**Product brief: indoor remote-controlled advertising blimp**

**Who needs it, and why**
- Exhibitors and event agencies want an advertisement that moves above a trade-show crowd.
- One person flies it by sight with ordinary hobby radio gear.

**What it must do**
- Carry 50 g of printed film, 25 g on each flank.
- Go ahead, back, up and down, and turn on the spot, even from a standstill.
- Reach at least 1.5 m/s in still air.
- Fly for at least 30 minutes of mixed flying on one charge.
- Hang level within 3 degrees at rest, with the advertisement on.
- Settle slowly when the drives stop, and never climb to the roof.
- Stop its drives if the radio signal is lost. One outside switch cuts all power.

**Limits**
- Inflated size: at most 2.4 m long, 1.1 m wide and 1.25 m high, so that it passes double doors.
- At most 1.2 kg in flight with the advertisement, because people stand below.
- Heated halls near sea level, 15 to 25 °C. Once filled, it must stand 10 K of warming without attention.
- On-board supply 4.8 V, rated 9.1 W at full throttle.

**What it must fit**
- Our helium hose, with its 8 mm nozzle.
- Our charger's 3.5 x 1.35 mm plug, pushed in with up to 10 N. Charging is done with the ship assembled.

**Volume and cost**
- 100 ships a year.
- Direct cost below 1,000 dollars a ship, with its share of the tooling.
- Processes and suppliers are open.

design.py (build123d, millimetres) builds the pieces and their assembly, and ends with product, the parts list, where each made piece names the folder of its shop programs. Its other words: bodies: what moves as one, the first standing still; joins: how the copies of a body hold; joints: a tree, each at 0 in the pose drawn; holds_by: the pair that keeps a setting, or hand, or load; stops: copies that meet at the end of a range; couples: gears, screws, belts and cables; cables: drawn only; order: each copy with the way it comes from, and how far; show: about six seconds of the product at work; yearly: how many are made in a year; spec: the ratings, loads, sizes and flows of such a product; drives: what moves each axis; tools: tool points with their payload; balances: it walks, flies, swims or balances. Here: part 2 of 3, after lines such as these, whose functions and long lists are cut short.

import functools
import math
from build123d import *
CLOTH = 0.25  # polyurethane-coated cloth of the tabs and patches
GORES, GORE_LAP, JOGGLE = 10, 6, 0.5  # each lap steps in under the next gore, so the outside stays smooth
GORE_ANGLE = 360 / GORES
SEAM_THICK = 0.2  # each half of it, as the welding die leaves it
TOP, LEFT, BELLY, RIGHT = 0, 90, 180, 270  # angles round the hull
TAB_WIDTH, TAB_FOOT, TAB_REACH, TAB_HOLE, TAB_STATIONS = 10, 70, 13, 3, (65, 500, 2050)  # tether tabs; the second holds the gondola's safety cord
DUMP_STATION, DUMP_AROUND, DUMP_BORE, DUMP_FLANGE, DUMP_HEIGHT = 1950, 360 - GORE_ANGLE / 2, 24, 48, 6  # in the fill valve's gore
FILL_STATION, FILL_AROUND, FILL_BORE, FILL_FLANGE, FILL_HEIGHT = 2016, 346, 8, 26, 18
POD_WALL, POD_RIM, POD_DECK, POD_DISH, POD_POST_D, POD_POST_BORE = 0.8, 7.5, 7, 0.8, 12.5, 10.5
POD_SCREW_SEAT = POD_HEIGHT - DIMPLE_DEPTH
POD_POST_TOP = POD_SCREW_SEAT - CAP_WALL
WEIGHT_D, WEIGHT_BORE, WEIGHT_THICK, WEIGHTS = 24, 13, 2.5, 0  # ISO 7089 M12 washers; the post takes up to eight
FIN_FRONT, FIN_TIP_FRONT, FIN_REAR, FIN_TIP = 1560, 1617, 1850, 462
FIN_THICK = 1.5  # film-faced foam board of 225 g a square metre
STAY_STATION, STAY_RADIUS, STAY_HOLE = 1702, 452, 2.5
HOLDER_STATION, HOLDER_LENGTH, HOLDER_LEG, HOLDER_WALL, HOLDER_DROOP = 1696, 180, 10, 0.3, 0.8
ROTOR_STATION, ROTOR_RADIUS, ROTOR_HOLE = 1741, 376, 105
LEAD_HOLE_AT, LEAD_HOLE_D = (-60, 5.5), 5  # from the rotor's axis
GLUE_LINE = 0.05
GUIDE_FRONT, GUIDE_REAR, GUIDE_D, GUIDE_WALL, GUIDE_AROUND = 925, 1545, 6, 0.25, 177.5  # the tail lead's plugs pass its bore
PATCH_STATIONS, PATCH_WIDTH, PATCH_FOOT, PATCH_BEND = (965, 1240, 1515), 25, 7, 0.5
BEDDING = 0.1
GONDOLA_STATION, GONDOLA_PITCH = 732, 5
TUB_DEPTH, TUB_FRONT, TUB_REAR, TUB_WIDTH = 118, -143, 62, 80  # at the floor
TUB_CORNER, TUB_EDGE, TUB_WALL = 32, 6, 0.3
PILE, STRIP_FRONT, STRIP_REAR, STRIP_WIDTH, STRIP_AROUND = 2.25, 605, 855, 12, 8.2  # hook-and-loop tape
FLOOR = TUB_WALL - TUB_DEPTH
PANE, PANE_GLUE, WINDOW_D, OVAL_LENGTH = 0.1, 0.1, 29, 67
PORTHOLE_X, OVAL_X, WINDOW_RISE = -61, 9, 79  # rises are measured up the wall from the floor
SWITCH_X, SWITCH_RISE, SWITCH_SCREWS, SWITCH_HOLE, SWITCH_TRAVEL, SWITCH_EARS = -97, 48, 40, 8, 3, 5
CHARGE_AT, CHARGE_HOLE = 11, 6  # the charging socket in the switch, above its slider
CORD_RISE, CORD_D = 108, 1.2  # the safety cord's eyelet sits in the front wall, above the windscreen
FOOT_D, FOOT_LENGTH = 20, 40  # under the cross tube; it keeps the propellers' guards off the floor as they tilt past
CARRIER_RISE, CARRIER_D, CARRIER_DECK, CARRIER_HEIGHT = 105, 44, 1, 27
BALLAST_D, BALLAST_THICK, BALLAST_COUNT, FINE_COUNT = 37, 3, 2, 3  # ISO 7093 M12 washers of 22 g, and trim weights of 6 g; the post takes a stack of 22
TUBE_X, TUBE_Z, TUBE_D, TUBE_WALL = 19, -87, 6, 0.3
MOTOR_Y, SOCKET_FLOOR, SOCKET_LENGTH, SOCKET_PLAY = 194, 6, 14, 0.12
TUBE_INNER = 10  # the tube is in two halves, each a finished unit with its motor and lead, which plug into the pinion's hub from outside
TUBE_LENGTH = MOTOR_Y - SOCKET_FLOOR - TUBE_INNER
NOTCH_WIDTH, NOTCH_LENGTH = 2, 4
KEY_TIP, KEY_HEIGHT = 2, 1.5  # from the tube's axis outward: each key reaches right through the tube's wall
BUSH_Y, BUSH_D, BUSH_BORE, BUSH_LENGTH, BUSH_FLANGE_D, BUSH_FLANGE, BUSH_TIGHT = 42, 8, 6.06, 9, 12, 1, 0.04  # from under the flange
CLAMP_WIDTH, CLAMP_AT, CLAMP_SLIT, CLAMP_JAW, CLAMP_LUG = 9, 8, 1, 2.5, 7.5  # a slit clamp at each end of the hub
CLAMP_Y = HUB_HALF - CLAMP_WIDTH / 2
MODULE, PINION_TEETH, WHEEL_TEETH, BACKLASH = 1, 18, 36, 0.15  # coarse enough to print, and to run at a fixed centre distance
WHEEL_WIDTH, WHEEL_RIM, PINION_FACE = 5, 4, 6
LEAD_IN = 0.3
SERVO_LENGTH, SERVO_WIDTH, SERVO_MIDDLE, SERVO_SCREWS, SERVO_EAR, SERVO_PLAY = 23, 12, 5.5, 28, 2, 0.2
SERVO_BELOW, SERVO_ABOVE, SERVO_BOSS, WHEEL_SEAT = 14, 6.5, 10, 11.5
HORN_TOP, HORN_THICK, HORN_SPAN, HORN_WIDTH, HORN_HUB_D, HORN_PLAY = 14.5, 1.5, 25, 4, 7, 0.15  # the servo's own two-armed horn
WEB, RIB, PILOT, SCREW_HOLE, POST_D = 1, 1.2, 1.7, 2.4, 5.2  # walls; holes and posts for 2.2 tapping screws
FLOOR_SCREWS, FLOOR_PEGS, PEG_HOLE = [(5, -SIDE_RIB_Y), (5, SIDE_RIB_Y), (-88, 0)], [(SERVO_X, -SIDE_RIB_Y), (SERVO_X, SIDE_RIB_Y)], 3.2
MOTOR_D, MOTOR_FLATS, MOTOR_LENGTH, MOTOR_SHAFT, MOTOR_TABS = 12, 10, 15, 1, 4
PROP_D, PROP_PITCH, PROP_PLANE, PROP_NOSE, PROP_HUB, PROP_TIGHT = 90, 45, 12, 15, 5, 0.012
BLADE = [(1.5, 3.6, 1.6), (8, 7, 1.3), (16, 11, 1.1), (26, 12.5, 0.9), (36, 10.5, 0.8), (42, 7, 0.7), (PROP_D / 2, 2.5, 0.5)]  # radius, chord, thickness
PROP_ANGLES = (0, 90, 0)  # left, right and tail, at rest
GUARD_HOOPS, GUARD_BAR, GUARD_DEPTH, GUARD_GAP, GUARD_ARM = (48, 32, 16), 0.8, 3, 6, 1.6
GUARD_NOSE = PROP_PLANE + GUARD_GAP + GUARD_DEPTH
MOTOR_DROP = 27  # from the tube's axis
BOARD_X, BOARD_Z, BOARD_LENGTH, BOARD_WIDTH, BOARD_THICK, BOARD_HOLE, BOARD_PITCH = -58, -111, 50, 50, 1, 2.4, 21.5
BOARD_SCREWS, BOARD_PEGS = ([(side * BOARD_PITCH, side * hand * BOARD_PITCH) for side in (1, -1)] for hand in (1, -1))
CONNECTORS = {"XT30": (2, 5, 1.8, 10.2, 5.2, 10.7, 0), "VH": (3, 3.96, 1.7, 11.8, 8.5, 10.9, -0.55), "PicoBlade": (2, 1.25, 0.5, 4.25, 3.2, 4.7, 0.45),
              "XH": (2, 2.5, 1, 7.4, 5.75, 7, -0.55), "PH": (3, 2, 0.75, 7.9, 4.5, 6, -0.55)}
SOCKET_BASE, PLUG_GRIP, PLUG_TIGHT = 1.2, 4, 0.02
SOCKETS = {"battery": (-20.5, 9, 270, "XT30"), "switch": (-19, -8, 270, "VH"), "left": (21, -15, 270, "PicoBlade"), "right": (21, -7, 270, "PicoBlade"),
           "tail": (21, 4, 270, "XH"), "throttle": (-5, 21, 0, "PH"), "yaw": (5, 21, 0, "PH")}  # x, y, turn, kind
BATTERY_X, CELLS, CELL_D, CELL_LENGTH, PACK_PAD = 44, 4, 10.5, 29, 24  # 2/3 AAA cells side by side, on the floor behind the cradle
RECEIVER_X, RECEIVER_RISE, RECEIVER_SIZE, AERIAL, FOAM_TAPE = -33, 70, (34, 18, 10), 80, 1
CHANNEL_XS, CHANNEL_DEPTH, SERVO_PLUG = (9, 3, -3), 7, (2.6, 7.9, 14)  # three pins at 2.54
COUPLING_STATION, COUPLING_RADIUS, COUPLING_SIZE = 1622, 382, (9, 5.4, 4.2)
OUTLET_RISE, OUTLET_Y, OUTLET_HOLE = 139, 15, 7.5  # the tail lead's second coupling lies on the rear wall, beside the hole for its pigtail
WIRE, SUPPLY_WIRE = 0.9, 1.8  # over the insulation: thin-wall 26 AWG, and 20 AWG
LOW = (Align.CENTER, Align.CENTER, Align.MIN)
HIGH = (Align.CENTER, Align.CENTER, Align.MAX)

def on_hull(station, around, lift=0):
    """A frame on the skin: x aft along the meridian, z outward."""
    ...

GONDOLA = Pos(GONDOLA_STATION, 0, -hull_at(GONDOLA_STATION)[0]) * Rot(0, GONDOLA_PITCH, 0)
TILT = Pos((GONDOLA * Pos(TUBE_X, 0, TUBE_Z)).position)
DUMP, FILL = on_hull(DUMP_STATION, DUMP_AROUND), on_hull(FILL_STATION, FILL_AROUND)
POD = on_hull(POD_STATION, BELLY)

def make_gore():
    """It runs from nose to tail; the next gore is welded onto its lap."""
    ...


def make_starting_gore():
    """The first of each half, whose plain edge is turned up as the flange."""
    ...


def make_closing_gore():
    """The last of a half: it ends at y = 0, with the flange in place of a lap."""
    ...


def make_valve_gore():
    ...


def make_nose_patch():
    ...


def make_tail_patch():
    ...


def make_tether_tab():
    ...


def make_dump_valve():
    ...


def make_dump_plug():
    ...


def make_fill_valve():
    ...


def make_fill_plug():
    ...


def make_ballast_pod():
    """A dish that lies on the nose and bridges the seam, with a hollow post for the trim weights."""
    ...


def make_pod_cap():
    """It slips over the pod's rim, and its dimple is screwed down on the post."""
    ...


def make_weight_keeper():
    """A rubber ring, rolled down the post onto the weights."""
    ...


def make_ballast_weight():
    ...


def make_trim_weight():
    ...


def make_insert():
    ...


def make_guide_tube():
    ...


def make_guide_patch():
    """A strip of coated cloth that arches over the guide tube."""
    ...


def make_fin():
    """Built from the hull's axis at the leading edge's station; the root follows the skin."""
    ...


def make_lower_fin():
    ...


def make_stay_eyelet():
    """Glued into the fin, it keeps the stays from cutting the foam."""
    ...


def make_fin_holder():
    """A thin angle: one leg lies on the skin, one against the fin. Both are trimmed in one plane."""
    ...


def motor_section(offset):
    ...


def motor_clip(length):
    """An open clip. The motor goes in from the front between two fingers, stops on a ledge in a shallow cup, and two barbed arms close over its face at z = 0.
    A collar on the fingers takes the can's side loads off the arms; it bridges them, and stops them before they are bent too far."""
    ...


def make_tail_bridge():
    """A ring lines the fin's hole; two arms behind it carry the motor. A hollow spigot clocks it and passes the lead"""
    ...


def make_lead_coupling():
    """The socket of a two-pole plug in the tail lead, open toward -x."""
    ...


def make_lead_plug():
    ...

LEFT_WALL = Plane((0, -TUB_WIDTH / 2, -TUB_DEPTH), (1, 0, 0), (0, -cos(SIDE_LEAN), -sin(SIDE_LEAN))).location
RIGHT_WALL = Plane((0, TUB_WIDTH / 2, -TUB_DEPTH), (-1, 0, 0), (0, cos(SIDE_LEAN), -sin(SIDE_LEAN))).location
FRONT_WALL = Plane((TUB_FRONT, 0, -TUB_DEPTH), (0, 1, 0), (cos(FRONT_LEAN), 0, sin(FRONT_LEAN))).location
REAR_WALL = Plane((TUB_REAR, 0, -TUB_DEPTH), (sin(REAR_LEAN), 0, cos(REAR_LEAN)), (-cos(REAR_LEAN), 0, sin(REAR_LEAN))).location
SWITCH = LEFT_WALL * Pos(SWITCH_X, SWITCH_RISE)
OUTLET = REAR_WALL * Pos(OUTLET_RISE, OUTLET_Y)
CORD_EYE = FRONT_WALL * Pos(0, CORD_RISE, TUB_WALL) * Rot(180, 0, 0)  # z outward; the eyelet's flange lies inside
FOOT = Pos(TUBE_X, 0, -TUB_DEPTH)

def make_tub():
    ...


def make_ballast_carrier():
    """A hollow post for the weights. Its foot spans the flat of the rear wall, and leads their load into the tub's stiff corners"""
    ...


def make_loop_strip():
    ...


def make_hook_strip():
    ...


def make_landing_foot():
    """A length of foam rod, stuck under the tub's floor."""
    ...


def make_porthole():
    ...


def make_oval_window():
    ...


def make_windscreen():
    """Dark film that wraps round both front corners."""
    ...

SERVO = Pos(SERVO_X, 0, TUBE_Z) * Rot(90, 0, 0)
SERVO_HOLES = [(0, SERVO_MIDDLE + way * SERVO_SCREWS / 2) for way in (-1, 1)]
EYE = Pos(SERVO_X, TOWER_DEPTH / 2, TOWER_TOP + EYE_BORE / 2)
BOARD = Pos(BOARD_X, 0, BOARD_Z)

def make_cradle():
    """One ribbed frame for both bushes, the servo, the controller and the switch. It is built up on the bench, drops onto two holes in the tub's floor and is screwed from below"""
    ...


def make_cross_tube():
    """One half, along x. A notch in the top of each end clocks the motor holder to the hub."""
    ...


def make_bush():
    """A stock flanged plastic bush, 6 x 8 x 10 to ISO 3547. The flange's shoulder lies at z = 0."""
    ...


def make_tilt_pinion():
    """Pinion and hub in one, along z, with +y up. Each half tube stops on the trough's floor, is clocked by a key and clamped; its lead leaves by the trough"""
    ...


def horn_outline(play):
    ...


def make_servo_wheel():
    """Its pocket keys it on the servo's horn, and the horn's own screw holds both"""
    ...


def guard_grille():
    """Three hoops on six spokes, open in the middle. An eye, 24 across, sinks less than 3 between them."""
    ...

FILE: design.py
def make_propeller_guard():
    """The front half of the guard, from the motor's front face. Its six posts reach over the rim of the rear half and are glued there."""
    back, rim = PROP_PLANE - GUARD_GAP - GUARD_DEPTH, GUARD_HOOPS[0]
    with BuildPart() as guard:
        with BuildSketch(Plane.XY.offset(GUARD_NOSE - GUARD_DEPTH)):
            add(guard_grille())
            with PolarLocations(0, 3):
                Rectangle(2 * GUARD_HOOPS[-1] + GUARD_BAR, GUARD_BAR)
        extrude(amount=GUARD_DEPTH)
        with Locations((0, 0, back)):
            with PolarLocations(rim + 0.2, 6):
                Box(1.8, 2.4, GUARD_NOSE - back, align=(Align.MIN, Align.CENTER, Align.MIN))
            Cylinder(rim + GUARD_BAR + 2 * GLUE_LINE, GUARD_DEPTH, align=LOW, mode=Mode.SUBTRACT)
    return guard.part


def make_motor_holder():
    """The thrust line is z; a keyed socket along +y takes the tube's end. Two windows let air and a soldering iron reach the motor's tabs.
    Two arms on the clip's fingers carry the rear half of the propeller's guard."""
    seat = Plane((0, SOCKET_FLOOR, 0), (1, 0, 0), (0, 1, 0))
    bore = TUBE_D / 2 + SOCKET_PLAY
    with BuildPart() as holder:
        with Locations((0, 0, MOTOR_DROP)):
            add(motor_clip(MOTOR_DROP + 6))
        with BuildSketch(Plane.YZ):
            with Locations((0, MOTOR_DROP - MOTOR_LENGTH - WEB)):
                RectangleRounded(6, 6, 1.5, align=(Align.CENTER, Align.MAX))
        extrude(amount=MOTOR_D, both=True, mode=Mode.SUBTRACT)
        with BuildSketch(seat.offset(-1)):
            Circle(bore + WEB)
        extrude(amount=SOCKET_LENGTH + 1)
        with BuildSketch(seat):
            Circle(bore)
        extrude(amount=SOCKET_LENGTH, mode=Mode.SUBTRACT)
        chamfer(holder.faces().sort_by(Axis.Y)[-1].inner_wires()[0].edges(), LEAD_IN)
        with BuildSketch(seat):
            Circle(TUBE_D / 2 - TUBE_WALL)
        extrude(amount=-3, mode=Mode.SUBTRACT)
        back, root = MOTOR_DROP + PROP_PLANE - GUARD_GAP - GUARD_DEPTH, MOTOR_D / 2 + 0.5
        middle, inner = (radius + GUARD_BAR / 2 for radius in GUARD_HOOPS[1:])
        with BuildSketch(Plane.XY.offset(back)):
            add(guard_grille())
        extrude(amount=GUARD_DEPTH)
        with BuildSketch(Plane.XZ):
            Polygon((root, MOTOR_DROP - 14), (root, MOTOR_DROP - 2), (inner, back + 2), (middle, back + 2), (middle, back + 0.5), (inner + 2, MOTOR_DROP), align=None)
            mirror(about=Plane.YZ)
        extrude(amount=GUARD_ARM / 2, both=True)
        with Locations((0, SOCKET_FLOOR, -KEY_TIP)):
            Box(NOTCH_WIDTH - 2 * SOCKET_PLAY, NOTCH_LENGTH - NOTCH_WIDTH / 2, KEY_HEIGHT, align=(Align.CENTER, Align.MIN, Align.MAX))
    return holder.part


# ---------------------------------------------------------------- bought units

def make_motor_can():
    with BuildPart() as can:
        extrude(motor_section(0), -MOTOR_LENGTH)
        Cylinder(2, 0.8, align=LOW)
        with Locations((0, 0, -MOTOR_LENGTH)):
            Cylinder(2, 0.8, align=HIGH)
            with GridLocations(2 * MOTOR_TABS, 0, 2, 1):
                Box(0.3, 1.5, 2.5, align=HIGH)
        with Locations((0, 0, -MOTOR_LENGTH)):
            Cylinder(MOTOR_SHAFT / 2 + 0.03, 2 * MOTOR_LENGTH, align=LOW, mode=Mode.SUBTRACT)
    return can.part


def make_motor_shaft():
    with BuildPart() as shaft:
        with Locations((0, 0, 0.1 - MOTOR_LENGTH)):
            Cylinder(MOTOR_SHAFT / 2, MOTOR_LENGTH + 9.5, align=LOW)
    return shaft.part


def make_capacitor():
    """A ceramic disc whose legs lie on the motor's tabs."""
    leg = -MOTOR_LENGTH - 2.5
    with BuildPart() as capacitor:
        with Locations((0, -2.4, leg - 1)):
            Cylinder(1.8, 2)
            fillet(capacitor.edges().filter_by(GeomType.CIRCLE), 0.7)
        with BuildSketch(Plane.XY.offset(leg)):
            with BuildLine():
                Polyline((-MOTOR_TABS - 0.5, 0.5), (-MOTOR_TABS - 0.5, -0.4), (0, -3), (MOTOR_TABS + 0.5, -0.4), (MOTOR_TABS + 0.5, 0.5), (0, -2.4), close=True)
            make_face()
        extrude(amount=-0.4)
    return capacitor.part


def make_propeller():
    with BuildPart() as blade:
        for radius, chord, thick in BLADE:
            with BuildSketch(Plane((radius, 0, PROP_PLANE), (0, 1, 0), (1, 0, 0))):
                Ellipse(chord / 2, thick / 2, rotation=min(math.degrees(math.atan(PROP_PITCH / (2 * math.pi * radius))), 45))
        loft()
    with BuildPart() as propeller:
        with Locations((0, 0, 2.5)):
            Cylinder(PROP_HUB / 2, PROP_NOSE - 2.5, align=LOW)
        fillet(propeller.edges().sort_by(Axis.Z)[-1], 1)
        with PolarLocations(0, 2):
            add(blade.part)
        Cylinder((MOTOR_SHAFT - PROP_TIGHT) / 2, 10, align=LOW, mode=Mode.SUBTRACT)
    return propeller.part


def make_servo_case():
    with BuildPart() as case:
        with Locations((0, SERVO_MIDDLE, -SERVO_BELOW)):
            Box(SERVO_WIDTH, SERVO_LENGTH, SERVO_BELOW + SERVO_ABOVE, align=LOW)
        with BuildSketch():
            with Locations((0, SERVO_MIDDLE)):
                RectangleRounded(SERVO_WIDTH, SERVO_SCREWS + 4.6, 1)
            with Locations(*SERVO_HOLES):
                Circle(1.15, mode=Mode.SUBTRACT)
        extrude(amount=SERVO_EAR)
        with BuildSketch():
            Circle(5.8)
            with Locations((0, 6)):
                Circle(2.8)
        extrude(amount=SERVO_BOSS)
        with Locations((0, 0, SERVO_BOSS)):
            Cylinder(3.05, 6, align=HIGH, mode=Mode.SUBTRACT)
    return case.part


def make_servo_output():
    """The output shaft with its horn."""
    with BuildPart() as output:
        with Locations((0, 0, SERVO_BOSS + 0.5)):
            Cylinder(3, 6.4, align=HIGH)
            Cylinder(HORN_HUB_D / 2, HORN_TOP - SERVO_BOSS - 0.5, align=LOW)
        extrude(Pos(0, 0, HORN_TOP) * horn_outline(0), -HORN_THICK)
        with Locations((0, 0, HORN_TOP)):
            Cylinder(1, 8, align=HIGH, mode=Mode.SUBTRACT)
    return output.part


def make_battery():
    with BuildPart() as pack:
        with BuildSketch(Plane.YZ):
            with Locations((0, CELL_D / 2)):
                SlotOverall(CELLS * CELL_D, CELL_D)
        extrude(amount=CELL_LENGTH / 2, both=True)
        fillet(pack.edges().filter_by(Plane.YZ), 1)
    return pack.part


def make_battery_pad():
    with BuildPart() as pad:
        with BuildSketch():
            RectangleRounded(PACK_PAD, PACK_PAD, 4)
        extrude(amount=PILE)
    return pad.part


def make_receiver():
    """Its back lies on z = 0; three channel sockets open toward +y, and its whip aerial points to -x."""
    with BuildPart() as receiver:
        Box(*RECEIVER_SIZE, align=HIGH)
        fillet(receiver.edges().filter_by(Axis.Z), 1.5)
        for x in CHANNEL_XS:
            extrude(channel(x) * servo_plug_section(-PLUG_TIGHT), CHANNEL_DEPTH, mode=Mode.SUBTRACT)
        with Locations(Pos(-RECEIVER_SIZE[0] / 2, 0, -RECEIVER_SIZE[2] / 2) * Rot(0, -90, 0)):
            Cylinder(2, 12, align=LOW)  # loading coil
            Cylinder(0.5, AERIAL, align=LOW)
    return receiver.part


def channel(x):
    return Pos(x, RECEIVER_SIZE[1] / 2 - CHANNEL_DEPTH, -RECEIVER_SIZE[2] / 2) * Rot(-90, 0, 0)


def servo_plug_section(offset):
    """Two bevelled corners key it."""
    with BuildSketch() as section:
        Rectangle(SERVO_PLUG[0] + 2 * offset, SERVO_PLUG[1] + 2 * offset)
        chamfer(section.vertices().group_by(Axis.X)[-1], 0.6)
    return section.sketch


def make_servo_plug():
    with BuildPart() as plug:
        extrude(servo_plug_section(0), SERVO_PLUG[2])
    return plug.part


def make_receiver_pad():
    with BuildPart() as pad:
        with BuildSketch():
            RectangleRounded(RECEIVER_SIZE[0] - 4, RECEIVER_SIZE[1] - 2, 2)
        extrude(amount=FOAM_TAPE)
    return pad.part


def make_switch_body():
    """Its face lies on z = 0. Switched off, it joins the pack to the 3.5 x 1.35 charging socket beside the slider."""
    with BuildPart() as switch:
        with BuildSketch():
            RectangleRounded(9, SWITCH_SCREWS + 6, 2)
        extrude(amount=-SWITCH_EARS)
        Box(9, 30, 11, align=HIGH)
        with Locations((0, 0, -11)):
            with GridLocations(0, 5, 1, 3):
                Box(2, 0.5, 3, align=HIGH)
        with GridLocations(0, SWITCH_SCREWS, 1, 2):
            Hole(1)
        Box(3.2, 3 + SWITCH_TRAVEL, 4, align=HIGH, mode=Mode.SUBTRACT)
        with BuildSketch():
            with Locations((0, CHARGE_AT)):
                Circle(1.9)
                Circle(0.65, mode=Mode.SUBTRACT)
        extrude(amount=-9, mode=Mode.SUBTRACT)
    return switch.part


def make_switch_slider():
    with BuildPart() as slider:
        with Locations((0, 0, -4)):
            Box(3, 3, 8, align=LOW)
    return slider.part


def housing_section(kind, inset):
    """A connector's housing about its row of pins; inset, it has the rib that keys the plug."""
    *_, length, width, _, middle = CONNECTORS[kind]
    with BuildSketch() as section:
        with Locations((0, middle)):
            Rectangle(length - 2 * inset, width - 2 * inset)
            if inset:
                with Locations((0, width / 2)):
                    Rectangle(1, 1, align=(Align.CENTER, Align.MAX))
    return section.sketch


def board_socket(kind):
    pins, pitch, hole, *_, height, _ = CONNECTORS[kind]
    with BuildPart() as socket:
        extrude(housing_section(kind, 0), height)
        extrude(Pos(0, 0, SOCKET_BASE) * housing_section(kind, 0.5), height, mode=Mode.SUBTRACT)
        with GridLocations(pitch, 0, pins, 1):
            Cylinder(0.35 * hole, 3.4, align=HIGH)
    return socket.part


def board_plug(kind):
    height = CONNECTORS[kind][-2]
    with BuildPart() as plug:
        extrude(Pos(0, 0, SOCKET_BASE) * housing_section(kind, 0.5 - PLUG_TIGHT), height - SOCKET_BASE)
        extrude(Pos(0, 0, height) * housing_section(kind, 0), PLUG_GRIP)
    return plug.part


def make_battery_socket():
    return board_socket("XT30")


def make_battery_plug():
    return board_plug("XT30")


def make_switch_socket():
    return board_socket("VH")


def make_switch_plug():
    return board_plug("VH")


def make_motor_socket():
    return board_socket("PicoBlade")


def make_motor_plug():
    return board_plug("PicoBlade")


def make_two_pin_socket():
    return board_socket("XH")


def make_two_pin_plug():
    return board_plug("XH")


def make_three_pin_socket():
    return board_socket("PH")


def make_three_pin_plug():
    return board_plug("PH")


def make_controller():
    with BuildPart() as board:
        with BuildSketch():
            RectangleRounded(BOARD_LENGTH, BOARD_WIDTH, 2)
            with Locations(*BOARD_SCREWS, *BOARD_PEGS):
                Circle(BOARD_HOLE / 2, mode=Mode.SUBTRACT)
            for x, y, turn, kind in SOCKETS.values():
                pins, pitch, hole, *_ = CONNECTORS[kind]
                with Locations(Location((x, y), turn)):
                    with GridLocations(pitch, 0, pins, 1):
                        Circle(hole / 2, mode=Mode.SUBTRACT)
        extrude(amount=BOARD_THICK)
    return board.part


def pan_screw(d, length, head_d, head_height, point=0.25):
    with BuildPart() as screw:
        Cylinder(head_d / 2, head_height, align=LOW)
        fillet(screw.edges().sort_by(Axis.Z)[-1], head_height / 2)
        Cylinder(d / 2, length, align=HIGH)
        chamfer(screw.edges().sort_by(Axis.Z)[0], point)
        with Locations((0, 0, head_height)):
            for turn in (0, 90):
                Box(head_d / 2, d / 4, head_height / 2, rotation=(0, 0, turn), align=HIGH, mode=Mode.SUBTRACT)
    return screw.part


def make_tapping_screw():
    return pan_screw(2.2, 6.5, 4.2, 1.8, 0.9)


def make_machine_screw():
    return pan_screw(2, 6, 4, 1.6)


def make_pod_screw():
    return pan_screw(3, 6, 5.6, 2.4)


def make_clamp_screw():
    return pan_screw(2.2, 9.5, 4.2, 1.8, 0.9)


def make_wheel_screw():
    return pan_screw(2, 8, 4, 1.6)


# ---------------------------------------------------------------- places

SHIP = Pos(0, 0, -(GONDOLA * FOOT * Pos(FOOT_D / 2, 0, -FOOT_LENGTH)).position.Z)  # the foot's rear edge is its lowest point
AT_GONDOLA, AT_TILT = SHIP * GONDOLA, SHIP * TILT
AT_SERVO, AT_BOARD, AT_POD = AT_GONDOLA * SERVO, AT_GONDOLA * BOARD, SHIP * POD
AT_WHEEL = AT_SERVO * Rot(0, 0, 180 / WHEEL_TEETH - GONDOLA_PITCH * PINION_TEETH / WHEEL_TEETH)
AT_SWITCH = AT_GONDOLA * SWITCH * Pos(0, 0, -TUB_WALL - RIB)
AT_RECEIVER = AT_GONDOLA * RIGHT_WALL * Pos(-RECEIVER_X, RECEIVER_RISE, -TUB_WALL - FOAM_TAPE)
AT_BATTERY = AT_GONDOLA * Pos(BATTERY_X, 0, FLOOR)
AT_HOLDERS = [AT_TILT * Pos(0, -MOTOR_Y, 0) * Rot(0, 180, 0), AT_TILT * Pos(0, MOTOR_Y, 0) * Rot(180, 0, 0)]
AT_ROTOR = SHIP * Pos(ROTOR_STATION, 0, -ROTOR_RADIUS) * Rot(90, 0, 0)
AT_MOTORS = [*(holder * Pos(0, 0, MOTOR_DROP) for holder in AT_HOLDERS), AT_ROTOR * Pos(0, 0, -PROP_PLANE)]
AT_PINION, AT_CARRIER = AT_TILT * Rot(90, 0, 0), AT_GONDOLA * REAR_WALL * Pos(CARRIER_RISE, 0, TUB_WALL)
AT_COUPLING = SHIP * Pos(COUPLING_STATION, -FIN_THICK / 2, -COUPLING_RADIUS) * Rot(90, 0, 0)
AT_OUTLET = AT_GONDOLA * REAR_WALL * Pos(OUTLET_RISE, 0) * Rot(0, 0, 90) * Rot(180, 0, 0)
AT_SOCKETS = {name: AT_BOARD * Pos(x, y, BOARD_THICK) * Rot(0, 0, turn) for name, (x, y, turn, _) in SOCKETS.items()}
AT_TAPPING_SCREWS = [*(AT_SERVO * Pos(x, y, SERVO_EAR) for x, y in SERVO_HOLES), *(AT_BOARD * Pos(x, y, BOARD_THICK) for x, y in BOARD_SCREWS),
                     *(AT_GONDOLA * Pos(x, y, -TUB_DEPTH) * Rot(180, 0, 0) for x, y in FLOOR_SCREWS)]
AT_BALLAST = [AT_CARRIER * Pos(0, 0, CARRIER_DECK + k * BALLAST_THICK) for k in range(BALLAST_COUNT + 1)]  # the last of each stack is the place above it
AT_FINE = [AT_BALLAST[-1] * Pos(0, 0, k * WEIGHT_THICK) for k in range(FINE_COUNT + 1)]
AT_NOSE = [AT_POD * Pos(0, 0, POD_DECK + k * WEIGHT_THICK) for k in range(WEIGHTS + 1)]
AT_CHANNELS = [AT_RECEIVER * channel(x) for x in CHANNEL_XS]
AT_KIND = {kind: [AT_SOCKETS[name] for name in SOCKETS if SOCKETS[name][3] == kind] for kind in CONNECTORS}
HALVES = (TOP, BELLY)  # where the left and the right half start
LAPPED_ANGLES = [[start + k * GORE_ANGLE for k in range(1, GORES // 2 - 1)] for start in HALVES]
FIN_ANGLES = (TOP, LEFT, RIGHT, BELLY)
WALLS = ((LEFT_WALL, 1), (RIGHT_WALL, -1))


def fin_place(around):
    return SHIP * Rot(around, 0, 0) * Pos(FIN_FRONT, FIN_THICK / 2, 0) * Rot(90, 0, 0)


if __name__ == "__main__":
    tab, weight, patch, fin, holder = make_tether_tab(), make_trim_weight(), make_guide_patch(), make_fin(), make_fin_holder()
    loop, hook, porthole, oval, pad = make_loop_strip(), make_hook_strip(), make_porthole(), make_oval_window(), make_battery_pad()
    bush, tube, clamp_screw, motor_holder = make_bush(), make_cross_tube(), make_clamp_screw(), make_motor_holder()
    can, shaft, capacitor, propeller, guard = make_motor_can(), make_motor_shaft(), make_capacitor(), make_propeller(), make_propeller_guard()
    motor_socket, motor_plug, socket3, plug3, servo_plug = make_motor_socket(), make_motor_plug(), make_three_pin_socket(), make_three_pin_plug(), make_servo_plug()
    tapping_screw, machine_screw, ballast, keeper = make_tapping_screw(), make_machine_screw(), make_ballast_weight(), make_weight_keeper()
    eyelet, coupling, lead_plug = make_stay_eyelet(), make_lead_coupling(), make_lead_plug()
    gore, starting_gore, nose_patch, tail_patch = make_gore(), make_starting_gore(), make_nose_patch(), make_tail_patch()
    assembly = Compound(children=[
        *[SHIP * Rot(start, 0, 0) * starting_gore for start in HALVES],  # Starting gore
        *[SHIP * Rot(around, 0, 0) * gore for half in LAPPED_ANGLES for around in half],  # Gore
        SHIP * Rot(BELLY, 0, 0) * make_closing_gore(),  # Closing gore-1
        SHIP * make_valve_gore(),  # Valve gore-1
        *[SHIP * Rot(start, 0, 0) * nose_patch for start in HALVES],  # Nose patch
        *[SHIP * Rot(start, 0, 0) * tail_patch for start in HALVES],  # Tail patch
        *[SHIP * on_hull(x, BELLY, 0.2) * Pos(0, SEAM_THICK + CLOTH, 0) * Rot(90, 0, 0) * tab for x in TAB_STATIONS],  # Tether tab
        SHIP * DUMP * make_dump_valve(),  # Dump valve-1
        SHIP * DUMP * Pos(0, 0, DUMP_HEIGHT) * make_dump_plug(),  # Dump plug-1
        SHIP * FILL * make_fill_valve(),  # Fill valve-1
        SHIP * FILL * Pos(0, 0, FILL_HEIGHT) * make_fill_plug(),  # Fill plug-1
        AT_POD * make_ballast_pod(),  # Ballast pod-1
        AT_POD * Pos(0, 0, POD_POST_TOP) * make_insert(),  # Pod insert-1
        *[place * weight for place in AT_NOSE[:-1] + AT_FINE[:-1]],  # Trim weight
        *[place * keeper for place in (AT_NOSE[-1], AT_FINE[-1])],  # Weight keeper
        AT_POD * make_pod_cap(),  # Pod cap-1
        AT_POD * Pos(0, 0, POD_SCREW_SEAT) * make_pod_screw(),  # Pod screw-1
        SHIP * Rot(GUIDE_AROUND + 90, 0, 0) * make_guide_tube(),  # Guide tube-1
        *[SHIP * on_hull(x, GUIDE_AROUND, -BEDDING) * patch for x in PATCH_STATIONS],  # Guide patch
        *[SHIP * on_hull(HOLDER_STATION, around) * Rot(0, 0, turn) * Pos(0, FIN_THICK / 2, 0) * holder for around in FIN_ANGLES for turn in (0, 180)],  # Fin holder
        *[fin_place(around) * fin for around in FIN_ANGLES[:3]],  # Fin
        fin_place(BELLY) * make_lower_fin(),  # Lower fin-1
        AT_ROTOR * make_tail_bridge(),  # Tail bridge-1
        *[place * eyelet for place in (*(fin_place(around) * Pos(STAY_STATION - FIN_FRONT, STAY_RADIUS) for around in FIN_ANGLES), AT_GONDOLA * CORD_EYE)],  # Stay eyelet
        *[place * coupling for place in (AT_COUPLING, AT_OUTLET)],  # Lead coupling
        *[place * lead_plug for place in (AT_COUPLING, AT_OUTLET)],  # Lead plug
        *[SHIP * Rot(BELLY + side * STRIP_AROUND, 0, 0) * loop for side in (-1, 1)],  # Loop strip
        *[SHIP * Rot(BELLY + side * STRIP_AROUND, 0, 0) * hook for side in (-1, 1)],  # Hook strip
        AT_GONDOLA * make_tub(),  # Tub-1
        AT_GONDOLA * FOOT * make_landing_foot(),  # Landing foot-1
        AT_GONDOLA * FRONT_WALL * make_windscreen(),  # Windscreen-1
        *[AT_GONDOLA * wall * Pos(way * PORTHOLE_X, WINDOW_RISE, PANE_GLUE) * porthole for wall, way in WALLS],  # Porthole
        *[AT_GONDOLA * wall * Pos(way * OVAL_X, WINDOW_RISE, PANE_GLUE) * oval for wall, way in WALLS],  # Oval window
        AT_GONDOLA * make_cradle(),  # Cradle-1
        *[AT_TILT * Pos(0, side * BUSH_Y, 0) * Rot(side * 90, 0, 0) * bush for side in (-1, 1)],  # Bush
        AT_SERVO * make_servo_case(),  # Servo case-1
        AT_WHEEL * make_servo_output(),  # Servo output-1
        AT_WHEEL * Pos(0, 0, WHEEL_SEAT) * make_servo_wheel(),  # Servo wheel-1
        AT_WHEEL * Pos(0, 0, WHEEL_SEAT + WHEEL_WIDTH) * make_wheel_screw(),  # Wheel screw-1
        AT_PINION * make_tilt_pinion(),  # Tilt pinion-1
        *[AT_TILT * Pos(0, side * (TUBE_INNER + TUBE_LENGTH / 2), 0) * Rot(0, 0, 90) * tube for side in (-1, 1)],  # Cross tube
        *[AT_TILT * Pos(CLAMP_AT, side * CLAMP_Y, CLAMP_JAW) * clamp_screw for side in (-1, 1)],  # Clamp screw
        *[place * motor_holder for place in AT_HOLDERS],  # Motor holder
        *[place * can for place in AT_MOTORS],  # Motor can
        *[place * shaft for place in AT_MOTORS],  # Motor shaft
        *[place * capacitor for place in AT_MOTORS],  # Capacitor
        *[place * Rot(0, 0, angle) * propeller for place, angle in zip(AT_MOTORS, PROP_ANGLES)],  # Propeller
        *[place * guard for place in AT_MOTORS[:2]],  # Propeller guard
        AT_BOARD * make_controller(),  # Controller-1
        *[place * tapping_screw for place in AT_TAPPING_SCREWS],  # Tapping screw
        AT_SOCKETS["battery"] * make_battery_socket(),  # Battery socket-1
        AT_SOCKETS["battery"] * make_battery_plug(),  # Battery plug-1
        AT_SOCKETS["switch"] * make_switch_socket(),  # Switch socket-1
        AT_SOCKETS["switch"] * make_switch_plug(),  # Switch plug-1
        *[place * motor_socket for place in AT_KIND["PicoBlade"]],  # Motor socket
        *[place * motor_plug for place in AT_KIND["PicoBlade"]],  # Motor plug
        AT_SOCKETS["tail"] * make_two_pin_socket(),  # Two-pin socket-1
        AT_SOCKETS["tail"] * make_two_pin_plug(),  # Two-pin plug-1
        *[place * socket3 for place in AT_KIND["PH"]],  # Three-pin socket
        *[place * plug3 for place in AT_KIND["PH"]],  # Three-pin plug

        AT_RECEIVER * make_receiver_pad(),  # Receiver pad-1
        AT_RECEIVER * make_receiver(),  # Receiver-1
        *[place * servo_plug for place in AT_CHANNELS],  # Servo plug
        *[AT_BATTERY * Pos(0, 0, k * PILE) * pad for k in (0, 1)],  # Battery pad
        AT_BATTERY * Pos(0, 0, 2 * PILE) * make_battery(),  # Battery-1
        AT_SWITCH * make_switch_body(),  # Switch body-1
        AT_SWITCH * Pos(0, SWITCH_TRAVEL / 2, 0) * make_switch_slider(),  # Switch slider-1
        *[AT_SWITCH * Pos(0, side * SWITCH_SCREWS / 2, TUB_WALL + RIB) * machine_screw for side in (-1, 1)],  # Machine screw
        AT_CARRIER * make_ballast_carrier(),  # Ballast carrier-1
        *[place * ballast for place in AT_BALLAST[:-1]],  # Ballast weight
    ])


# ---------------------------------------------------------------- wiring

def point(frame, x=0, y=0, z=0):
    return [round(v, 2) for v in (frame * Pos(x, y, z)).position]


def way(frame, x=0, y=0, z=1):
    return [round(v, 5) for v in (frame * Pos(x, y, z)).position - frame.position]


def cable(d, finish, route):
    """route: (body, frame, place) for each point; the cable runs on through each toward the next."""
    spots = [Vector(point(frame, *at)) for _, frame, at in route]
    legs = [(b - a).normalized() for a, b in zip(spots, spots[1:])]
    spans = [(b - a).length for a, b in zip(spots, spots[1:])]
    heads = [legs[0], *((a * n + b * m).normalized() for a, b, m, n in zip(legs, legs[1:], spans, spans[1:])), legs[-1]]
    return {"d": d, "finish": finish, "through": [[body, list(spot), [round(v, 3) for v in head]] for (body, _, _), spot, head in zip(route, spots, heads)]}


def lead(route, finishes=("red plastic", "black plastic"), d=WIRE):
    """The wires of a lead, side by side; each point also has the step from its middle to the first wire."""
    sides = (1, -1) if len(finishes) == 2 else (1, 0, -1)
    return [cable(d, finish, [(body, frame, Vector(at) + Vector(step) * side) for body, frame, at, step in route]) for side, finish in zip(sides, finishes)]


def from_plug(name):
    pins, pitch, *_, height, _ = CONNECTORS[SOCKETS[name][3]]
    return [("hull", AT_SOCKETS[name], (0, 0, height + PLUG_GRIP + z), (-pitch * (pins - 1) / 2, 0, 0)) for z in (0, 4)]


def main_lead(name, side):
    """Through the eye on the servo's tower, down in a slack loop behind the hub that follows the whole tilt, in at the trough, and straight along the tube to the motor's tabs.
    It is soldered to the motor before the half tube goes in: its plug passes the wall, the bush, the hub and the eye."""
    tab_z, middle, across = MOTOR_LENGTH + 2.5 - MOTOR_DROP, AT_GONDOLA * Pos(TUBE_X, 0, TUBE_Z), (0, 0.5, 0)
    loop = [(2, 3 + 1.5 * side, 39), (24, 1 + 2.5 * side, 31), (23, 3 * side, 12)]
    inside = [(3, 9), (3, 4), (7, 0), (TUBE_INNER + 2, 0), (TUBE_INNER + 30, -0.5), (MOTOR_Y - 30, -1), (MOTOR_Y - 10, -1), (MOTOR_Y - 5, -1)]
    return lead([*from_plug(name), ("hull", AT_GONDOLA * EYE, (-22, 3 * side - 4, -6), across), *(("hull", AT_GONDOLA * EYE, (x, 1.2 * side, 0), across) for x in (-3, 3)),
                 *(("hull", middle, at, across) for at in loop),
                 *(("cross tube", AT_TILT, (0, side * y, z), (0.5, 0, 0)) for y, z in inside),
                 ("cross tube", AT_TILT, (0, side * (MOTOR_Y - 1.5), -2.2), (2, 0, 0)),
                 ("cross tube", AT_TILT, (0, side * MOTOR_Y, -5), (MOTOR_TABS, 0, 0)),
                 ("cross tube", AT_TILT, (0, side * MOTOR_Y, tab_z), (MOTOR_TABS, 0, 0))])


def tail_leads():
    """Three finished leads: a pigtail out through the rear wall; a long one through the guide tube, with a plug at each end; and a short one through the fin and along the bridge."""
    white, (hole_x, hole_y), tab_z = ("white plastic", "grey plastic"), LEAD_HOLE_AT, -PROP_PLANE - MOTOR_LENGTH - 2.5
    belly = [SHIP * on_hull(x, GUIDE_AROUND, GUIDE_D / 2) for x in (GUIDE_FRONT - 5, *range(GUIDE_FRONT, GUIDE_REAR + 1, 62), GUIDE_REAR + 6)]
    socket_end, pin_height = COUPLING_SIZE[0] / 2, COUPLING_SIZE[2] / 2
    plug_end, pins = -socket_end - PLUG_GRIP, (0, 0.6, 0)
    pigtail = [*from_plug("tail"), *(("hull", AT_GONDOLA, at, pins) for at in ((-28, 22, -70), (20, 29, -42), (85, 30, -24))),
               *(("hull", AT_GONDOLA * OUTLET, at, (0.6, 0, 0)) for at in ((-5, 8, 14), (0, 1, 2), (0, -2, -2))),
               *(("hull", AT_OUTLET, (x, 0, pin_height), pins) for x in (socket_end + 3, socket_end))]
    long_lead = [*(("hull", AT_OUTLET, (x, 0, pin_height), pins) for x in (plug_end, plug_end - 5)),
                 ("hull", SHIP * on_hull(GUIDE_FRONT - 25, GUIDE_AROUND, 14), (0, 0, 0), (0, -0.5, 0)),
                 *(("hull", frame, (0, 0, 0), (0, -0.5, 0)) for frame in belly),
                 ("hull", AT_COUPLING, (-45, 5, 9), (0, 0.5, 0)),
                 *(("hull", AT_COUPLING, (x, 0, pin_height), pins) for x in (plug_end - 8, plug_end))]
    short_lead = [*(("hull", AT_COUPLING, (x, 0, pin_height), pins) for x in (socket_end, COUPLING_SIZE[0])),
                  *(("hull", AT_ROTOR, at, (0, 0.5, 0)) for at in ((hole_x - 14, hole_y, 3), (hole_x - 3.5, hole_y, 5.5), (hole_x, hole_y, 2), (hole_x, hole_y, -3),
                                                                   (hole_x + 6, hole_y - 1, -9), (-22, 4.5, -22), (-11, 2, tab_z - 4))),
                  ("hull", AT_ROTOR, (0, 0, tab_z - 5), (MOTOR_TABS, 0, 0)), ("hull", AT_ROTOR, (0, 0, tab_z), (MOTOR_TABS, 0, 0))]
    return [*lead(pigtail, white), *lead(long_lead, white), *lead(short_lead, white)]


def channel_lead(start, number):
    """Ground, plus and pulse wires that end in one of the receiver's plugs."""
    top = SERVO_PLUG[2]
    ends = [((0, 9, top + 12), (0, 0, -1)), ((0, 0, top + 6), (0, 2, -0.7)), ((0, 0, top), (0, 2.54, 0))]
    return lead([*start, *(("hull", AT_CHANNELS[number], *end) for end in ends)], ("brown plastic", "red plastic", "orange plastic"))


def board_lead(name, number):
    return channel_lead([*from_plug(name), ("hull", AT_SOCKETS[name], (0, 0, 72), (0, 1, 0))], number)


def stay(around):
    """Nylon line from one fin's tip to the next one's, knotted in the eyelets."""
    ends = [(SHIP * Rot(around + turn, 0, 0), side) for turn, side in ((0, -1), (90, 1))]
    points = [[("hull", frame, (STAY_STATION, side * y, STAY_RADIUS - drop)) for y, drop in ((0, 0), (FIN_THICK / 2 + 1, 0), (4.5, 1.5), (9.5, 6.5))] for frame, side in ends]
    return cable(0.4, "light grey plastic", [*points[0], *reversed(points[1])])


def safety_cord():
    """Nylon cord from the gondola's front wall to the tab ahead of it, knotted behind the eyelet and in the tab's hole."""
    eye, tab = AT_GONDOLA * CORD_EYE, SHIP * on_hull(TAB_STATIONS[1], BELLY, 0.2 + TAB_REACH - TAB_WIDTH / 2)
    return cable(CORD_D, "light grey plastic", [*(("hull", eye, (0, 0, z)) for z in (0, 4)),
                                                *(("hull", tab, at) for at in ((35, 6, 15), (11, 11, 6), (3, 8, 1.5), (0, 3, 0), (0, SEAM_THICK + CLOTH / 2, 0)))])


PACK_TOP = 2 * PILE + CELL_D

# Supply: the pack's 4.8 V comes in by an XT30 plug (15 A), and passes a 3.5 A resettable fuse, a JST VH plug (10 A) and the slide switch (6 A), on 20 AWG wire (7 A).
#   The switch is the stop: it cuts every drive. The microcontroller also stops the motors when the radio's pulses fail.
#   The pack is charged in place, through the socket in the switch. Its 350 mAh last 10 minutes at full throttle, and 40 minutes of mixed flying at 0.5 A.
# Motor rail, 4.8 V: each motor has a transistor bridge (4 A) and a shunt of its own, and takes 0.6 A at full throttle. The microcontroller reads each shunt every
#   millisecond and cuts its pulses back to hold 0.83 A at a start, a reversal or a stall; it stops a motor that stays at that limit for two seconds.
#   The left, right and tail leads are 26 AWG (2 A), with Molex PicoBlade plugs (1 A); the tail's pigtail has a JST XH plug (3 A).
# Radio rail, 4.8 V, 0.5 A: the throttle and yaw leads (JST PH, 2 A) feed the receiver and bring its pulses back; the servo, with its own
#   driver and potentiometer, takes supply and pulses from the receiver's third channel.
# Logic rail, 4.7 V, 10 mA: the ATtiny84, behind an RC filter.
cables = [
    *lead([*from_plug("battery"), *(("hull", AT_GONDOLA, at, (0, 1.2, 0)) for at in ((-68, -2, -68), (-35, -20, -54), (22, -24, -50), (48, -18, -66))),
           *(("hull", AT_BATTERY, (CELL_D, -CELL_D, PACK_TOP + z), (0, 1.2, 0)) for z in (10, 0))], ("black plastic", "red plastic"), SUPPLY_WIRE),
    *lead([*from_plug("switch"), ("hull", AT_GONDOLA, (-81, -9, -76), (0, 2.2, 1.5)),
           *(("hull", AT_SWITCH, (0, 0, z), (0, 5, 0)) for z in (-21, -14))], ("red plastic", "orange plastic", "black plastic"), SUPPLY_WIRE),
    *main_lead("left", -1), *main_lead("right", 1), *tail_leads(),
    *board_lead("throttle", 0), *board_lead("yaw", 1),
    *channel_lead([("hull", AT_SERVO, (x, SERVO_MIDDLE + y, -SERVO_BELOW - z), (1, 0, 0)) for x, y, z in ((0, 10, 0), (0, 10, 4), (-10, 32, 12))], 2),
    *(stay(around) for around in FIN_ANGLES),
    safety_cord(),
]


# ---------------------------------------------------------------- product

def made(folder, material, finish, **more):
    return {"folder": folder, "material": material, "finish": finish, **more}


def bought(name, material, finish, grams, **more):
    return {"bought": name, "material": material, "finish": finish, "grams": grams, **more}


def tapped(d, pitch, start, end):
    return {"male": False, "d": d, "pitch": pitch, "from": start, "to": end}


def put(copy, direction=None, travel=20):
    step = {"put": [copy] if isinstance(copy, str) else copy}
    return {**step, "from": direction, "travel": travel} if direction else step


def drive_unit(n):
    """The capacitor is soldered on before the motor is snapped into its clip; the propeller is pressed on last."""
    ahead = way(AT_MOTORS[n - 1])
    return [{"group": f"motor {n}", "steps": [put([f"Motor can-{n}", f"Motor shaft-{n}"]), put(f"Capacitor-{n}", way(AT_MOTORS[n - 1], z=-1), 10)]},
            put(f"@motor {n}", ahead, 25), put(f"Propeller-{n}", ahead, 12)]


def hull_half(n, gores):
    """Each gore is laid on the lap of the one before and welded on the saddle, and then the patches on their tips."""
    outward = [way(Rot(HALVES[n - 1] + (k + 0.5) * GORE_ANGLE, 0, 0)) for k in range(len(gores))]
    return {"group": f"half {n}", "steps": [put(gores[0]), *(put(gore, out) for gore, out in zip(gores[1:], outward[1:])),
                                            put(f"Nose patch-{n}", [-1, 0, 0]), put(f"Tail patch-{n}", [1, 0, 0])]}


WHITE, BLACK = "white plastic", "black plastic"
MOTOR = "brushed DC motor N20 4.8 V 3 W, 1 mm shaft"
SERVO_NAME, SWITCH_NAME, TAPE = "micro servo 4.8 V 0.15 N m, 9 g", "slide switch 30 V 6 A with charging socket", "self-adhesive hook-and-loop tape 12 x 250"
ACROSS, BACK, UP, TUB_UP = [0, -1, 0], [0, 1, 0], [0, 0, 1], way(GONDOLA)
FINS = ["Fin-1", "Fin-2", "Fin-3", "Lower fin-1"]
LEFT_GORES, RIGHT_GORES = ["Starting gore-1", "Gore-1", "Gore-2", "Gore-3", "Closing gore-1"], ["Starting gore-2", "Gore-4", "Gore-5", "Gore-6", "Valve gore-1"]
BELLY_GORES, FLANK_GORES = [LEFT_GORES[-1], RIGHT_GORES[0]], [LEFT_GORES[2], RIGHT_GORES[2]]
HOLDER_GORES = [RIGHT_GORES[-1], LEFT_GORES[0], FLANK_GORES[0], FLANK_GORES[0], FLANK_GORES[1], FLANK_GORES[1], *BELLY_GORES]
PROPELLERS = ["left propeller", "right propeller", "tail rotor"]
PLUGGED = {"Battery": 1, "Switch": 1, "Motor": 2, "Two-pin": 1, "Three-pin": 2}
SOCKET_COPIES, PLUG_COPIES = ([f"{name} {half}-{n + 1}" for name, count in PLUGGED.items() for n in range(count)] for half in ("socket", "plug"))
FILM_STATION = 970
TOP_SPEED = 9380 * 6  # degrees a second

product = {
    "name": "Indoor radio-controlled advertising blimp",
    "yearly": 100,
    "balances": True,
    "pieces": {
        "Starting gore": made("starting_gore", "fabric", WHITE),
        "Gore": made("gore", "fabric", WHITE),
        "Closing gore": made("closing_gore", "fabric", WHITE),
        "Valve gore": made("valve_gore", "fabric", WHITE),
        "Nose patch": made("nose_patch", "fabric", WHITE),
        "Tail patch": made("tail_patch", "fabric", WHITE),
        "Tether tab": made("tether_tab", "fabric", WHITE),
        "Guide patch": made("guide_patch", "fabric", WHITE),
        "Ballast pod": made("ballast_pod", "PA12", WHITE),
        "Pod cap": made("pod_cap", "HIPS", WHITE),
        "Fin": made("fin", "foam", WHITE),
        "Lower fin": made("lower_fin", "foam", WHITE),
        "Fin holder": made("fin_holder", "HIPS", WHITE),
        "Tail bridge": made("tail_bridge", "PA12", WHITE),
        "Tub": made("tub", "HIPS", WHITE),
        "Windscreen": made("windscreen", "PET", BLACK),
        "Porthole": made("porthole", "PET", BLACK),
        "Oval window": made("oval_window", "PET", BLACK),
        "Cradle": made("cradle", "PA12", WHITE),
        "Ballast carrier": made("ballast_carrier", "PA12", WHITE),
        "Servo wheel": made("servo_wheel", "PA12", WHITE),
        "Tilt pinion": made("tilt_pinion", "PA12", WHITE),
        "Cross tube": made("cross_tube", "aluminium 7075-T6", "aluminium"),
        "Motor holder": made("motor_holder", "PA12", BLACK),
        "Propeller guard": made("propeller_guard", "PA12", BLACK),
        "Controller": made("controller", "FR4", "green plastic"),
        "Receiver pad": made("receiver_pad", "foam", "grey plastic"),
        "Dump valve": bought("weld-on dump valve 24, polyurethane", "TPU", WHITE, 2.1),
        "Dump plug": bought("stopper 24 for dump valve", "TPU", WHITE, 1.6),
        "Fill valve": bought("weld-on fill valve 8 with check flap, polyurethane", "TPU", WHITE, 1.4),
        "Fill plug": bought("stopper 8 for fill valve", "TPU", "#5a9a86 plastic", 0.4),
        "Guide tube": bought("thin-wall sleeving 6 x 0.25, 630 long", "PVC", WHITE, 3.9),
        "Pod insert": {"bought": "INSERT M3x4"},
        "Pod screw": {"bought": "ISO7045 M3x6"},
        "Trim weight": {"bought": "ISO7089 M12"},
        "Weight keeper": bought("rubber ring 12 x 2", "rubber NBR", "black rubber", 0.17),
        "Ballast weight": bought("large washer ISO 7093 M12, 37 x 13 x 3", "mild steel S235", "zinc steel", 22),
        "Stay eyelet": bought("flanged nylon eyelet 2.5 x 5 x 2", "PA6", WHITE, 0.1),
        "Bush": bought("flanged plastic plain bush 6 x 8 x 10", "acetal (POM)", "dark grey plastic", 0.4),
        "Loop strip": bought(TAPE, "fabric", WHITE, 1),
        "Hook strip": bought(TAPE, "fabric", WHITE, 1),
        "Battery pad": bought("self-adhesive hook-and-loop pad 24 x 24", "fabric", BLACK, 0.2),
        "Landing foot": bought("polyethylene foam rod 20, 40 long", "foam", WHITE, 0.4),
        "Servo case": bought(SERVO_NAME, "PC", "#1f3fa8 plastic", 8.5),
        "Servo output": bought(SERVO_NAME, "acetal (POM)", WHITE, 0.5, threads=[tapped(2, 0.4, [0, 0, HORN_TOP], [0, 0, HORN_TOP - 8])]),
        "Tapping screw": {"bought": "TAPPING 2.2x6.5"},
        "Machine screw": {"bought": "ISO7045 M2x6"},
        "Clamp screw": {"bought": "TAPPING 2.2x9.5"},
        "Wheel screw": {"bought": "ISO7045 M2x8"},
        "Motor can": bought(MOTOR, "steel DC01", "zinc steel", 4.85),
        "Motor shaft": bought(MOTOR, "stainless steel 420", "steel", 0.15),
        "Capacitor": bought("ceramic disc capacitor 100 nF 50 V", "ceramic", "#c98a2b plastic", 0.1),
        "Propeller": bought("two-blade propeller 90 x 45, press-on, 1 mm bore", "PP", BLACK, 0.9),
        "Battery socket": bought("XT30 board socket 15 A", "PA6", "#e8c020 plastic", 0.9),
        "Battery plug": bought("XT30 plug 15 A", "PA6", "#e8c020 plastic", 1),
        "Switch socket": bought("JST B3P-VH socket 10 A", "PA6", WHITE, 0.8),
        "Switch plug": bought("JST VHR-3N plug 10 A", "PA6", WHITE, 1.1),
        "Motor socket": bought("Molex PicoBlade two-pin socket 1 A", "PA6", WHITE, 0.05),
        "Motor plug": bought("Molex PicoBlade two-pin plug 1 A", "PA6", WHITE, 0.06),
        "Two-pin socket": bought("JST B2B-XH-A socket 3 A", "PA6", WHITE, 0.22),
        "Two-pin plug": bought("JST XHP-2 plug 3 A", "PA6", WHITE, 0.25),
        "Three-pin socket": bought("JST B3B-PH-K socket 2 A", "PA6", WHITE, 0.16),
        "Three-pin plug": bought("JST PHR-3 plug 2 A", "PA6", WHITE, 0.2),
        "Lead coupling": bought("Molex PicoBlade two-pin in-line socket 1 A", "PA6", WHITE, 0.15),
        "Lead plug": bought("Molex PicoBlade two-pin in-line plug 1 A", "PA6", WHITE, 0.06),
        "Receiver": bought("three-channel micro radio receiver 4.8 V 15 mA, with whip aerial", "ABS", BLACK, 6),
        "Servo plug": bought("three-pin servo plug, 2.54 pitch", "PA6", BLACK, 0.3),
        "Battery": bought("NiMH battery pack 4.8 V 350 mAh, four high-rate 2/3 AAA cells", "steel", "#e0a030 plastic", 29),
        "Switch body": bought(SWITCH_NAME, "PA6", WHITE, 5,
                              threads=[tapped(2, 0.4, [0, side * SWITCH_SCREWS / 2, 0], [0, side * SWITCH_SCREWS / 2, -SWITCH_EARS]) for side in (-1, 1)]),
        "Switch slider": bought(SWITCH_NAME, "PA6", WHITE, 0.1),
    },
    "bodies": {
        "hull": [*LEFT_GORES, *RIGHT_GORES],
        "cross tube": ["Tilt pinion-1", *(f"{name}-{n}" for name in ("Cross tube", "Clamp screw", "Motor holder", "Propeller guard", "Motor can", "Capacitor") for n in (1, 2))],
        "servo output": ["Servo output-1", "Servo wheel-1", "Wheel screw-1"],
        **{name: [f"Motor shaft-{n}", f"Propeller-{n}"] for n, name in enumerate(PROPELLERS, 1)},
        "switch slider": ["Switch slider-1"],
    },
    "joins": [
        # Radio-frequency welds between the polyurethane faces: eight laps and both flanges, then the patches, tabs and valves
        *([gore, after, "weld"] for gore, after in zip(LEFT_GORES + RIGHT_GORES, LEFT_GORES[1:] + RIGHT_GORES + LEFT_GORES[:1])),
        *([f"{end} patch-{n}", gore, "weld"] for n, gores in enumerate((LEFT_GORES, RIGHT_GORES), 1) for end in ("Nose", "Tail") for gore in gores),
        *([f"Tether tab-{n}", "Closing gore-1", "weld"] for n in (1, 2, 3)),
        ["Dump valve-1", "Valve gore-1", "weld"], ["Fill valve-1", "Valve gore-1", "weld"],
        ["Dump plug-1", "Dump valve-1", "press"], ["Fill plug-1", "Fill valve-1", "press"],
        ["Pod insert-1", "Ballast pod-1", "press"],  # a knurled insert, pressed in hot
        ["Weight keeper-1", "Ballast pod-1", "press"], ["Weight keeper-2", "Ballast carrier-1", "press"],
        *([f"Ballast weight-{n + 1}", f"Ballast weight-{n}", "rests"] for n in range(1, BALLAST_COUNT)),
        *([f"Trim weight-{WEIGHTS + n + 1}", f"Trim weight-{WEIGHTS + n}", "rests"] for n in range(1, FINE_COUNT)),
        # Ballast carrier, eyelets, tail bridge, motor holders and propeller guards are bonded with epoxy; every other glue here is adhesive tape, which peels for a change
        *(["Ballast pod-1", gore, "glue"] for gore in BELLY_GORES),
        *([f"Stay eyelet-{n}", fin, "glue"] for n, fin in enumerate(FINS, 1)),
        *([f"Guide patch-{n}", other, "glue"] for n in (1, 2, 3) for other in ("Closing gore-1", "Guide tube-1")),
        *([f"Fin holder-{n}", gore, "glue"] for n, gore in enumerate(HOLDER_GORES, 1)),
        *([f"Fin holder-{2 * k + n}", fin, "glue"] for k, fin in enumerate(FINS) for n in (1, 2)),
        ["Tail bridge-1", "Lower fin-1", "glue"], ["Lead coupling-1", "Lower fin-1", "glue"],
        *([f"Loop strip-{n}", BELLY_GORES[n - 1], "glue"] for n in (1, 2)), *([f"Hook strip-{n}", "Tub-1", "glue"] for n in (1, 2)),
        *([copy, "Tub-1", "glue"] for copy in ("Windscreen-1", "Porthole-1", "Porthole-2", "Oval window-1", "Oval window-2",
                                               "Ballast carrier-1", "Lead coupling-2", "Receiver pad-1", "Battery pad-1", "Stay eyelet-5", "Landing foot-1")),
        ["Receiver-1", "Receiver pad-1", "glue"], ["Battery-1", "Battery pad-2", "glue"],
        *([f"Bush-{n}", "Cradle-1", "press"] for n in (1, 2)),
        *([f"Cross tube-{n}", "Tilt pinion-1", "clamp"] for n in (1, 2)),
        *([f"Motor holder-{n}", f"Cross tube-{n}", "glue"] for n in (1, 2)),
        *([f"Propeller guard-{n}", f"Motor holder-{n}", "glue"] for n in (1, 2)),
        *([f"Motor can-{n}", clip, "snap"] for n, clip in enumerate(("Motor holder-1", "Motor holder-2", "Tail bridge-1"), 1)),
        *([f"Capacitor-{n}", f"Motor can-{n}", "solder"] for n in (1, 2, 3)),
        *([f"Propeller-{n}", f"Motor shaft-{n}", "press"] for n in (1, 2, 3)),
        *([f"Lead plug-{n}", f"Lead coupling-{n}", "press"] for n in (1, 2)),
        *(join for socket, plug in zip(SOCKET_COPIES, PLUG_COPIES) for join in ([socket, "Controller-1", "solder"], [plug, socket, "press"])),
        *([f"Servo plug-{n}", "Receiver-1", "press"] for n in (1, 2, 3)),
    ],
    "joints": [
        {"name": "tilt", "type": "hinge", "on": "hull", "moves": "cross tube", "at": point(AT_TILT), "axis": BACK, "range": [0, 180]},
        {"name": "servo", "type": "hinge", "on": "hull", "moves": "servo output", "at": point(AT_SERVO), "axis": BACK},  # it follows the tilt through its own 90 degrees
        *({"name": name, "type": "hinge", "on": carrier, "moves": name, "at": point(place), "axis": way(place)}
          for name, carrier, place in zip(PROPELLERS, ("cross tube", "cross tube", "hull"), AT_MOTORS)),
        {"name": "switch", "type": "slide", "on": "hull", "moves": "switch slider", "at": point(AT_SWITCH), "axis": way(AT_SWITCH, 0, -1, 0),
         "range": [0, SWITCH_TRAVEL], "holds_by": ["Switch slider-1", "Switch body-1"]},
    ],
    "stops": [{"joint": "switch", "at": at, "between": ["Switch slider-1", "Switch body-1"]} for at in (0, SWITCH_TRAVEL)],
    "couples": [{"follows": "servo", "drive": "tilt", "ratio": -PINION_TEETH / WHEEL_TEETH, "between": ["Servo wheel-1", "Tilt pinion-1"]}],
    "drives": [
        # The servo's 0.10 to 0.15 N m and 400 degrees a second, geared up 1 : 2 with a tenth lost
        {"joint": "tilt", "by": ["Servo case-1", "Servo output-1"], "rated": 0.045, "peak": 0.068, "speed": 800},
        # Each motor's peak is what the controller's limit of 0.83 A gives. At full throttle its bare can sheds 1.7 W to the slipstream, and runs about 50 K warm.
        *({"joint": name, "by": [f"Motor can-{n}", f"Motor shaft-{n}"], "rated": 0.0012, "peak": 0.0016, "speed": TOP_SPEED}
          for n, name in enumerate(PROPELLERS, 1)),
    ],
    # The load is 25 g of advertising film, spread over each flank
    "tools": [{"on": gore, "at": point(SHIP * on_hull(FILM_STATION, around)), "payload_kg": 0.025} for gore, around in zip(FLANK_GORES, (LEFT, RIGHT))],
    "cables": cables,
    "order": [
        hull_half(1, LEFT_GORES), hull_half(2, RIGHT_GORES), put("@half 2"),
        put("Dump valve-1", way(DUMP)), put("Fill valve-1", way(FILL)),
        put("@half 1", ACROSS, 50), put(["Tether tab-1", "Tether tab-2", "Tether tab-3"], ACROSS, 10),
        put("Dump plug-1", way(DUMP)), put("Fill plug-1", way(FILL)),
        *(put([f"Fin holder-{2 * k + 1}", f"Fin holder-{2 * k + 2}"], way(on_hull(HOLDER_STATION, around))) for k, around in enumerate(FIN_ANGLES)),
        put("Guide tube-1", way(Rot(GUIDE_AROUND, 0, 0))),
        *(put(f"Guide patch-{n}", way(on_hull(x, GUIDE_AROUND))) for n, x in enumerate(PATCH_STATIONS, 1)),
        {"group": "pod", "steps": [put("Ballast pod-1"), put("Pod insert-1", way(POD), 10)]}, put("@pod", way(POD)),
        *({"group": f"fin {n}", "steps": [put(f"Fin-{n}"), put(f"Stay eyelet-{n}", way(fin_place(around), z=-1), 10)]} for n, around in enumerate(FIN_ANGLES[:3], 1)),
        {"group": "fin 4", "steps": [put("Lower fin-1"), put("Stay eyelet-4", way(fin_place(BELLY), z=-1), 10), put("Tail bridge-1", BACK, 10), *drive_unit(3),
                                     put("Lead coupling-1", ACROSS, 10)]},
        *(put(f"@fin {n}", way(on_hull(HOLDER_STATION, around)), 40) for n, around in enumerate(FIN_ANGLES, 1)),
        put("Lead plug-1", [-1, 0, 0], 10),
        {"group": "controller", "steps": [put("Controller-1"), put(SOCKET_COPIES, TUB_UP, 10)]},
        # The whole tilt gear is put together on the bench, with the servo at the end of its travel. Three screws from below and the switch's two take it out again.
        {"group": "cradle", "steps": [
            put("Cradle-1"), put("Bush-1", ACROSS, 12), put("Bush-2", BACK, 12),
            put(["Servo case-1", "Servo output-1"], ACROSS, 20), put(["Tapping screw-1", "Tapping screw-2"], ACROSS, 15),
            put("Tilt pinion-1", TUB_UP, 25), put("Servo wheel-1", ACROSS, 40), put("Wheel screw-1", ACROSS, 10),
            put("@controller", TUB_UP, 15), put(["Tapping screw-3", "Tapping screw-4"], TUB_UP, 15)]},
        *({"group": f"outrigger {n}", "steps": [put(f"Cross tube-{n}"), put(f"Motor holder-{n}", outward), *drive_unit(n), put(f"Propeller guard-{n}", way(AT_MOTORS[n - 1]), 25)]} for n, outward in ((1, ACROSS), (2, BACK))),
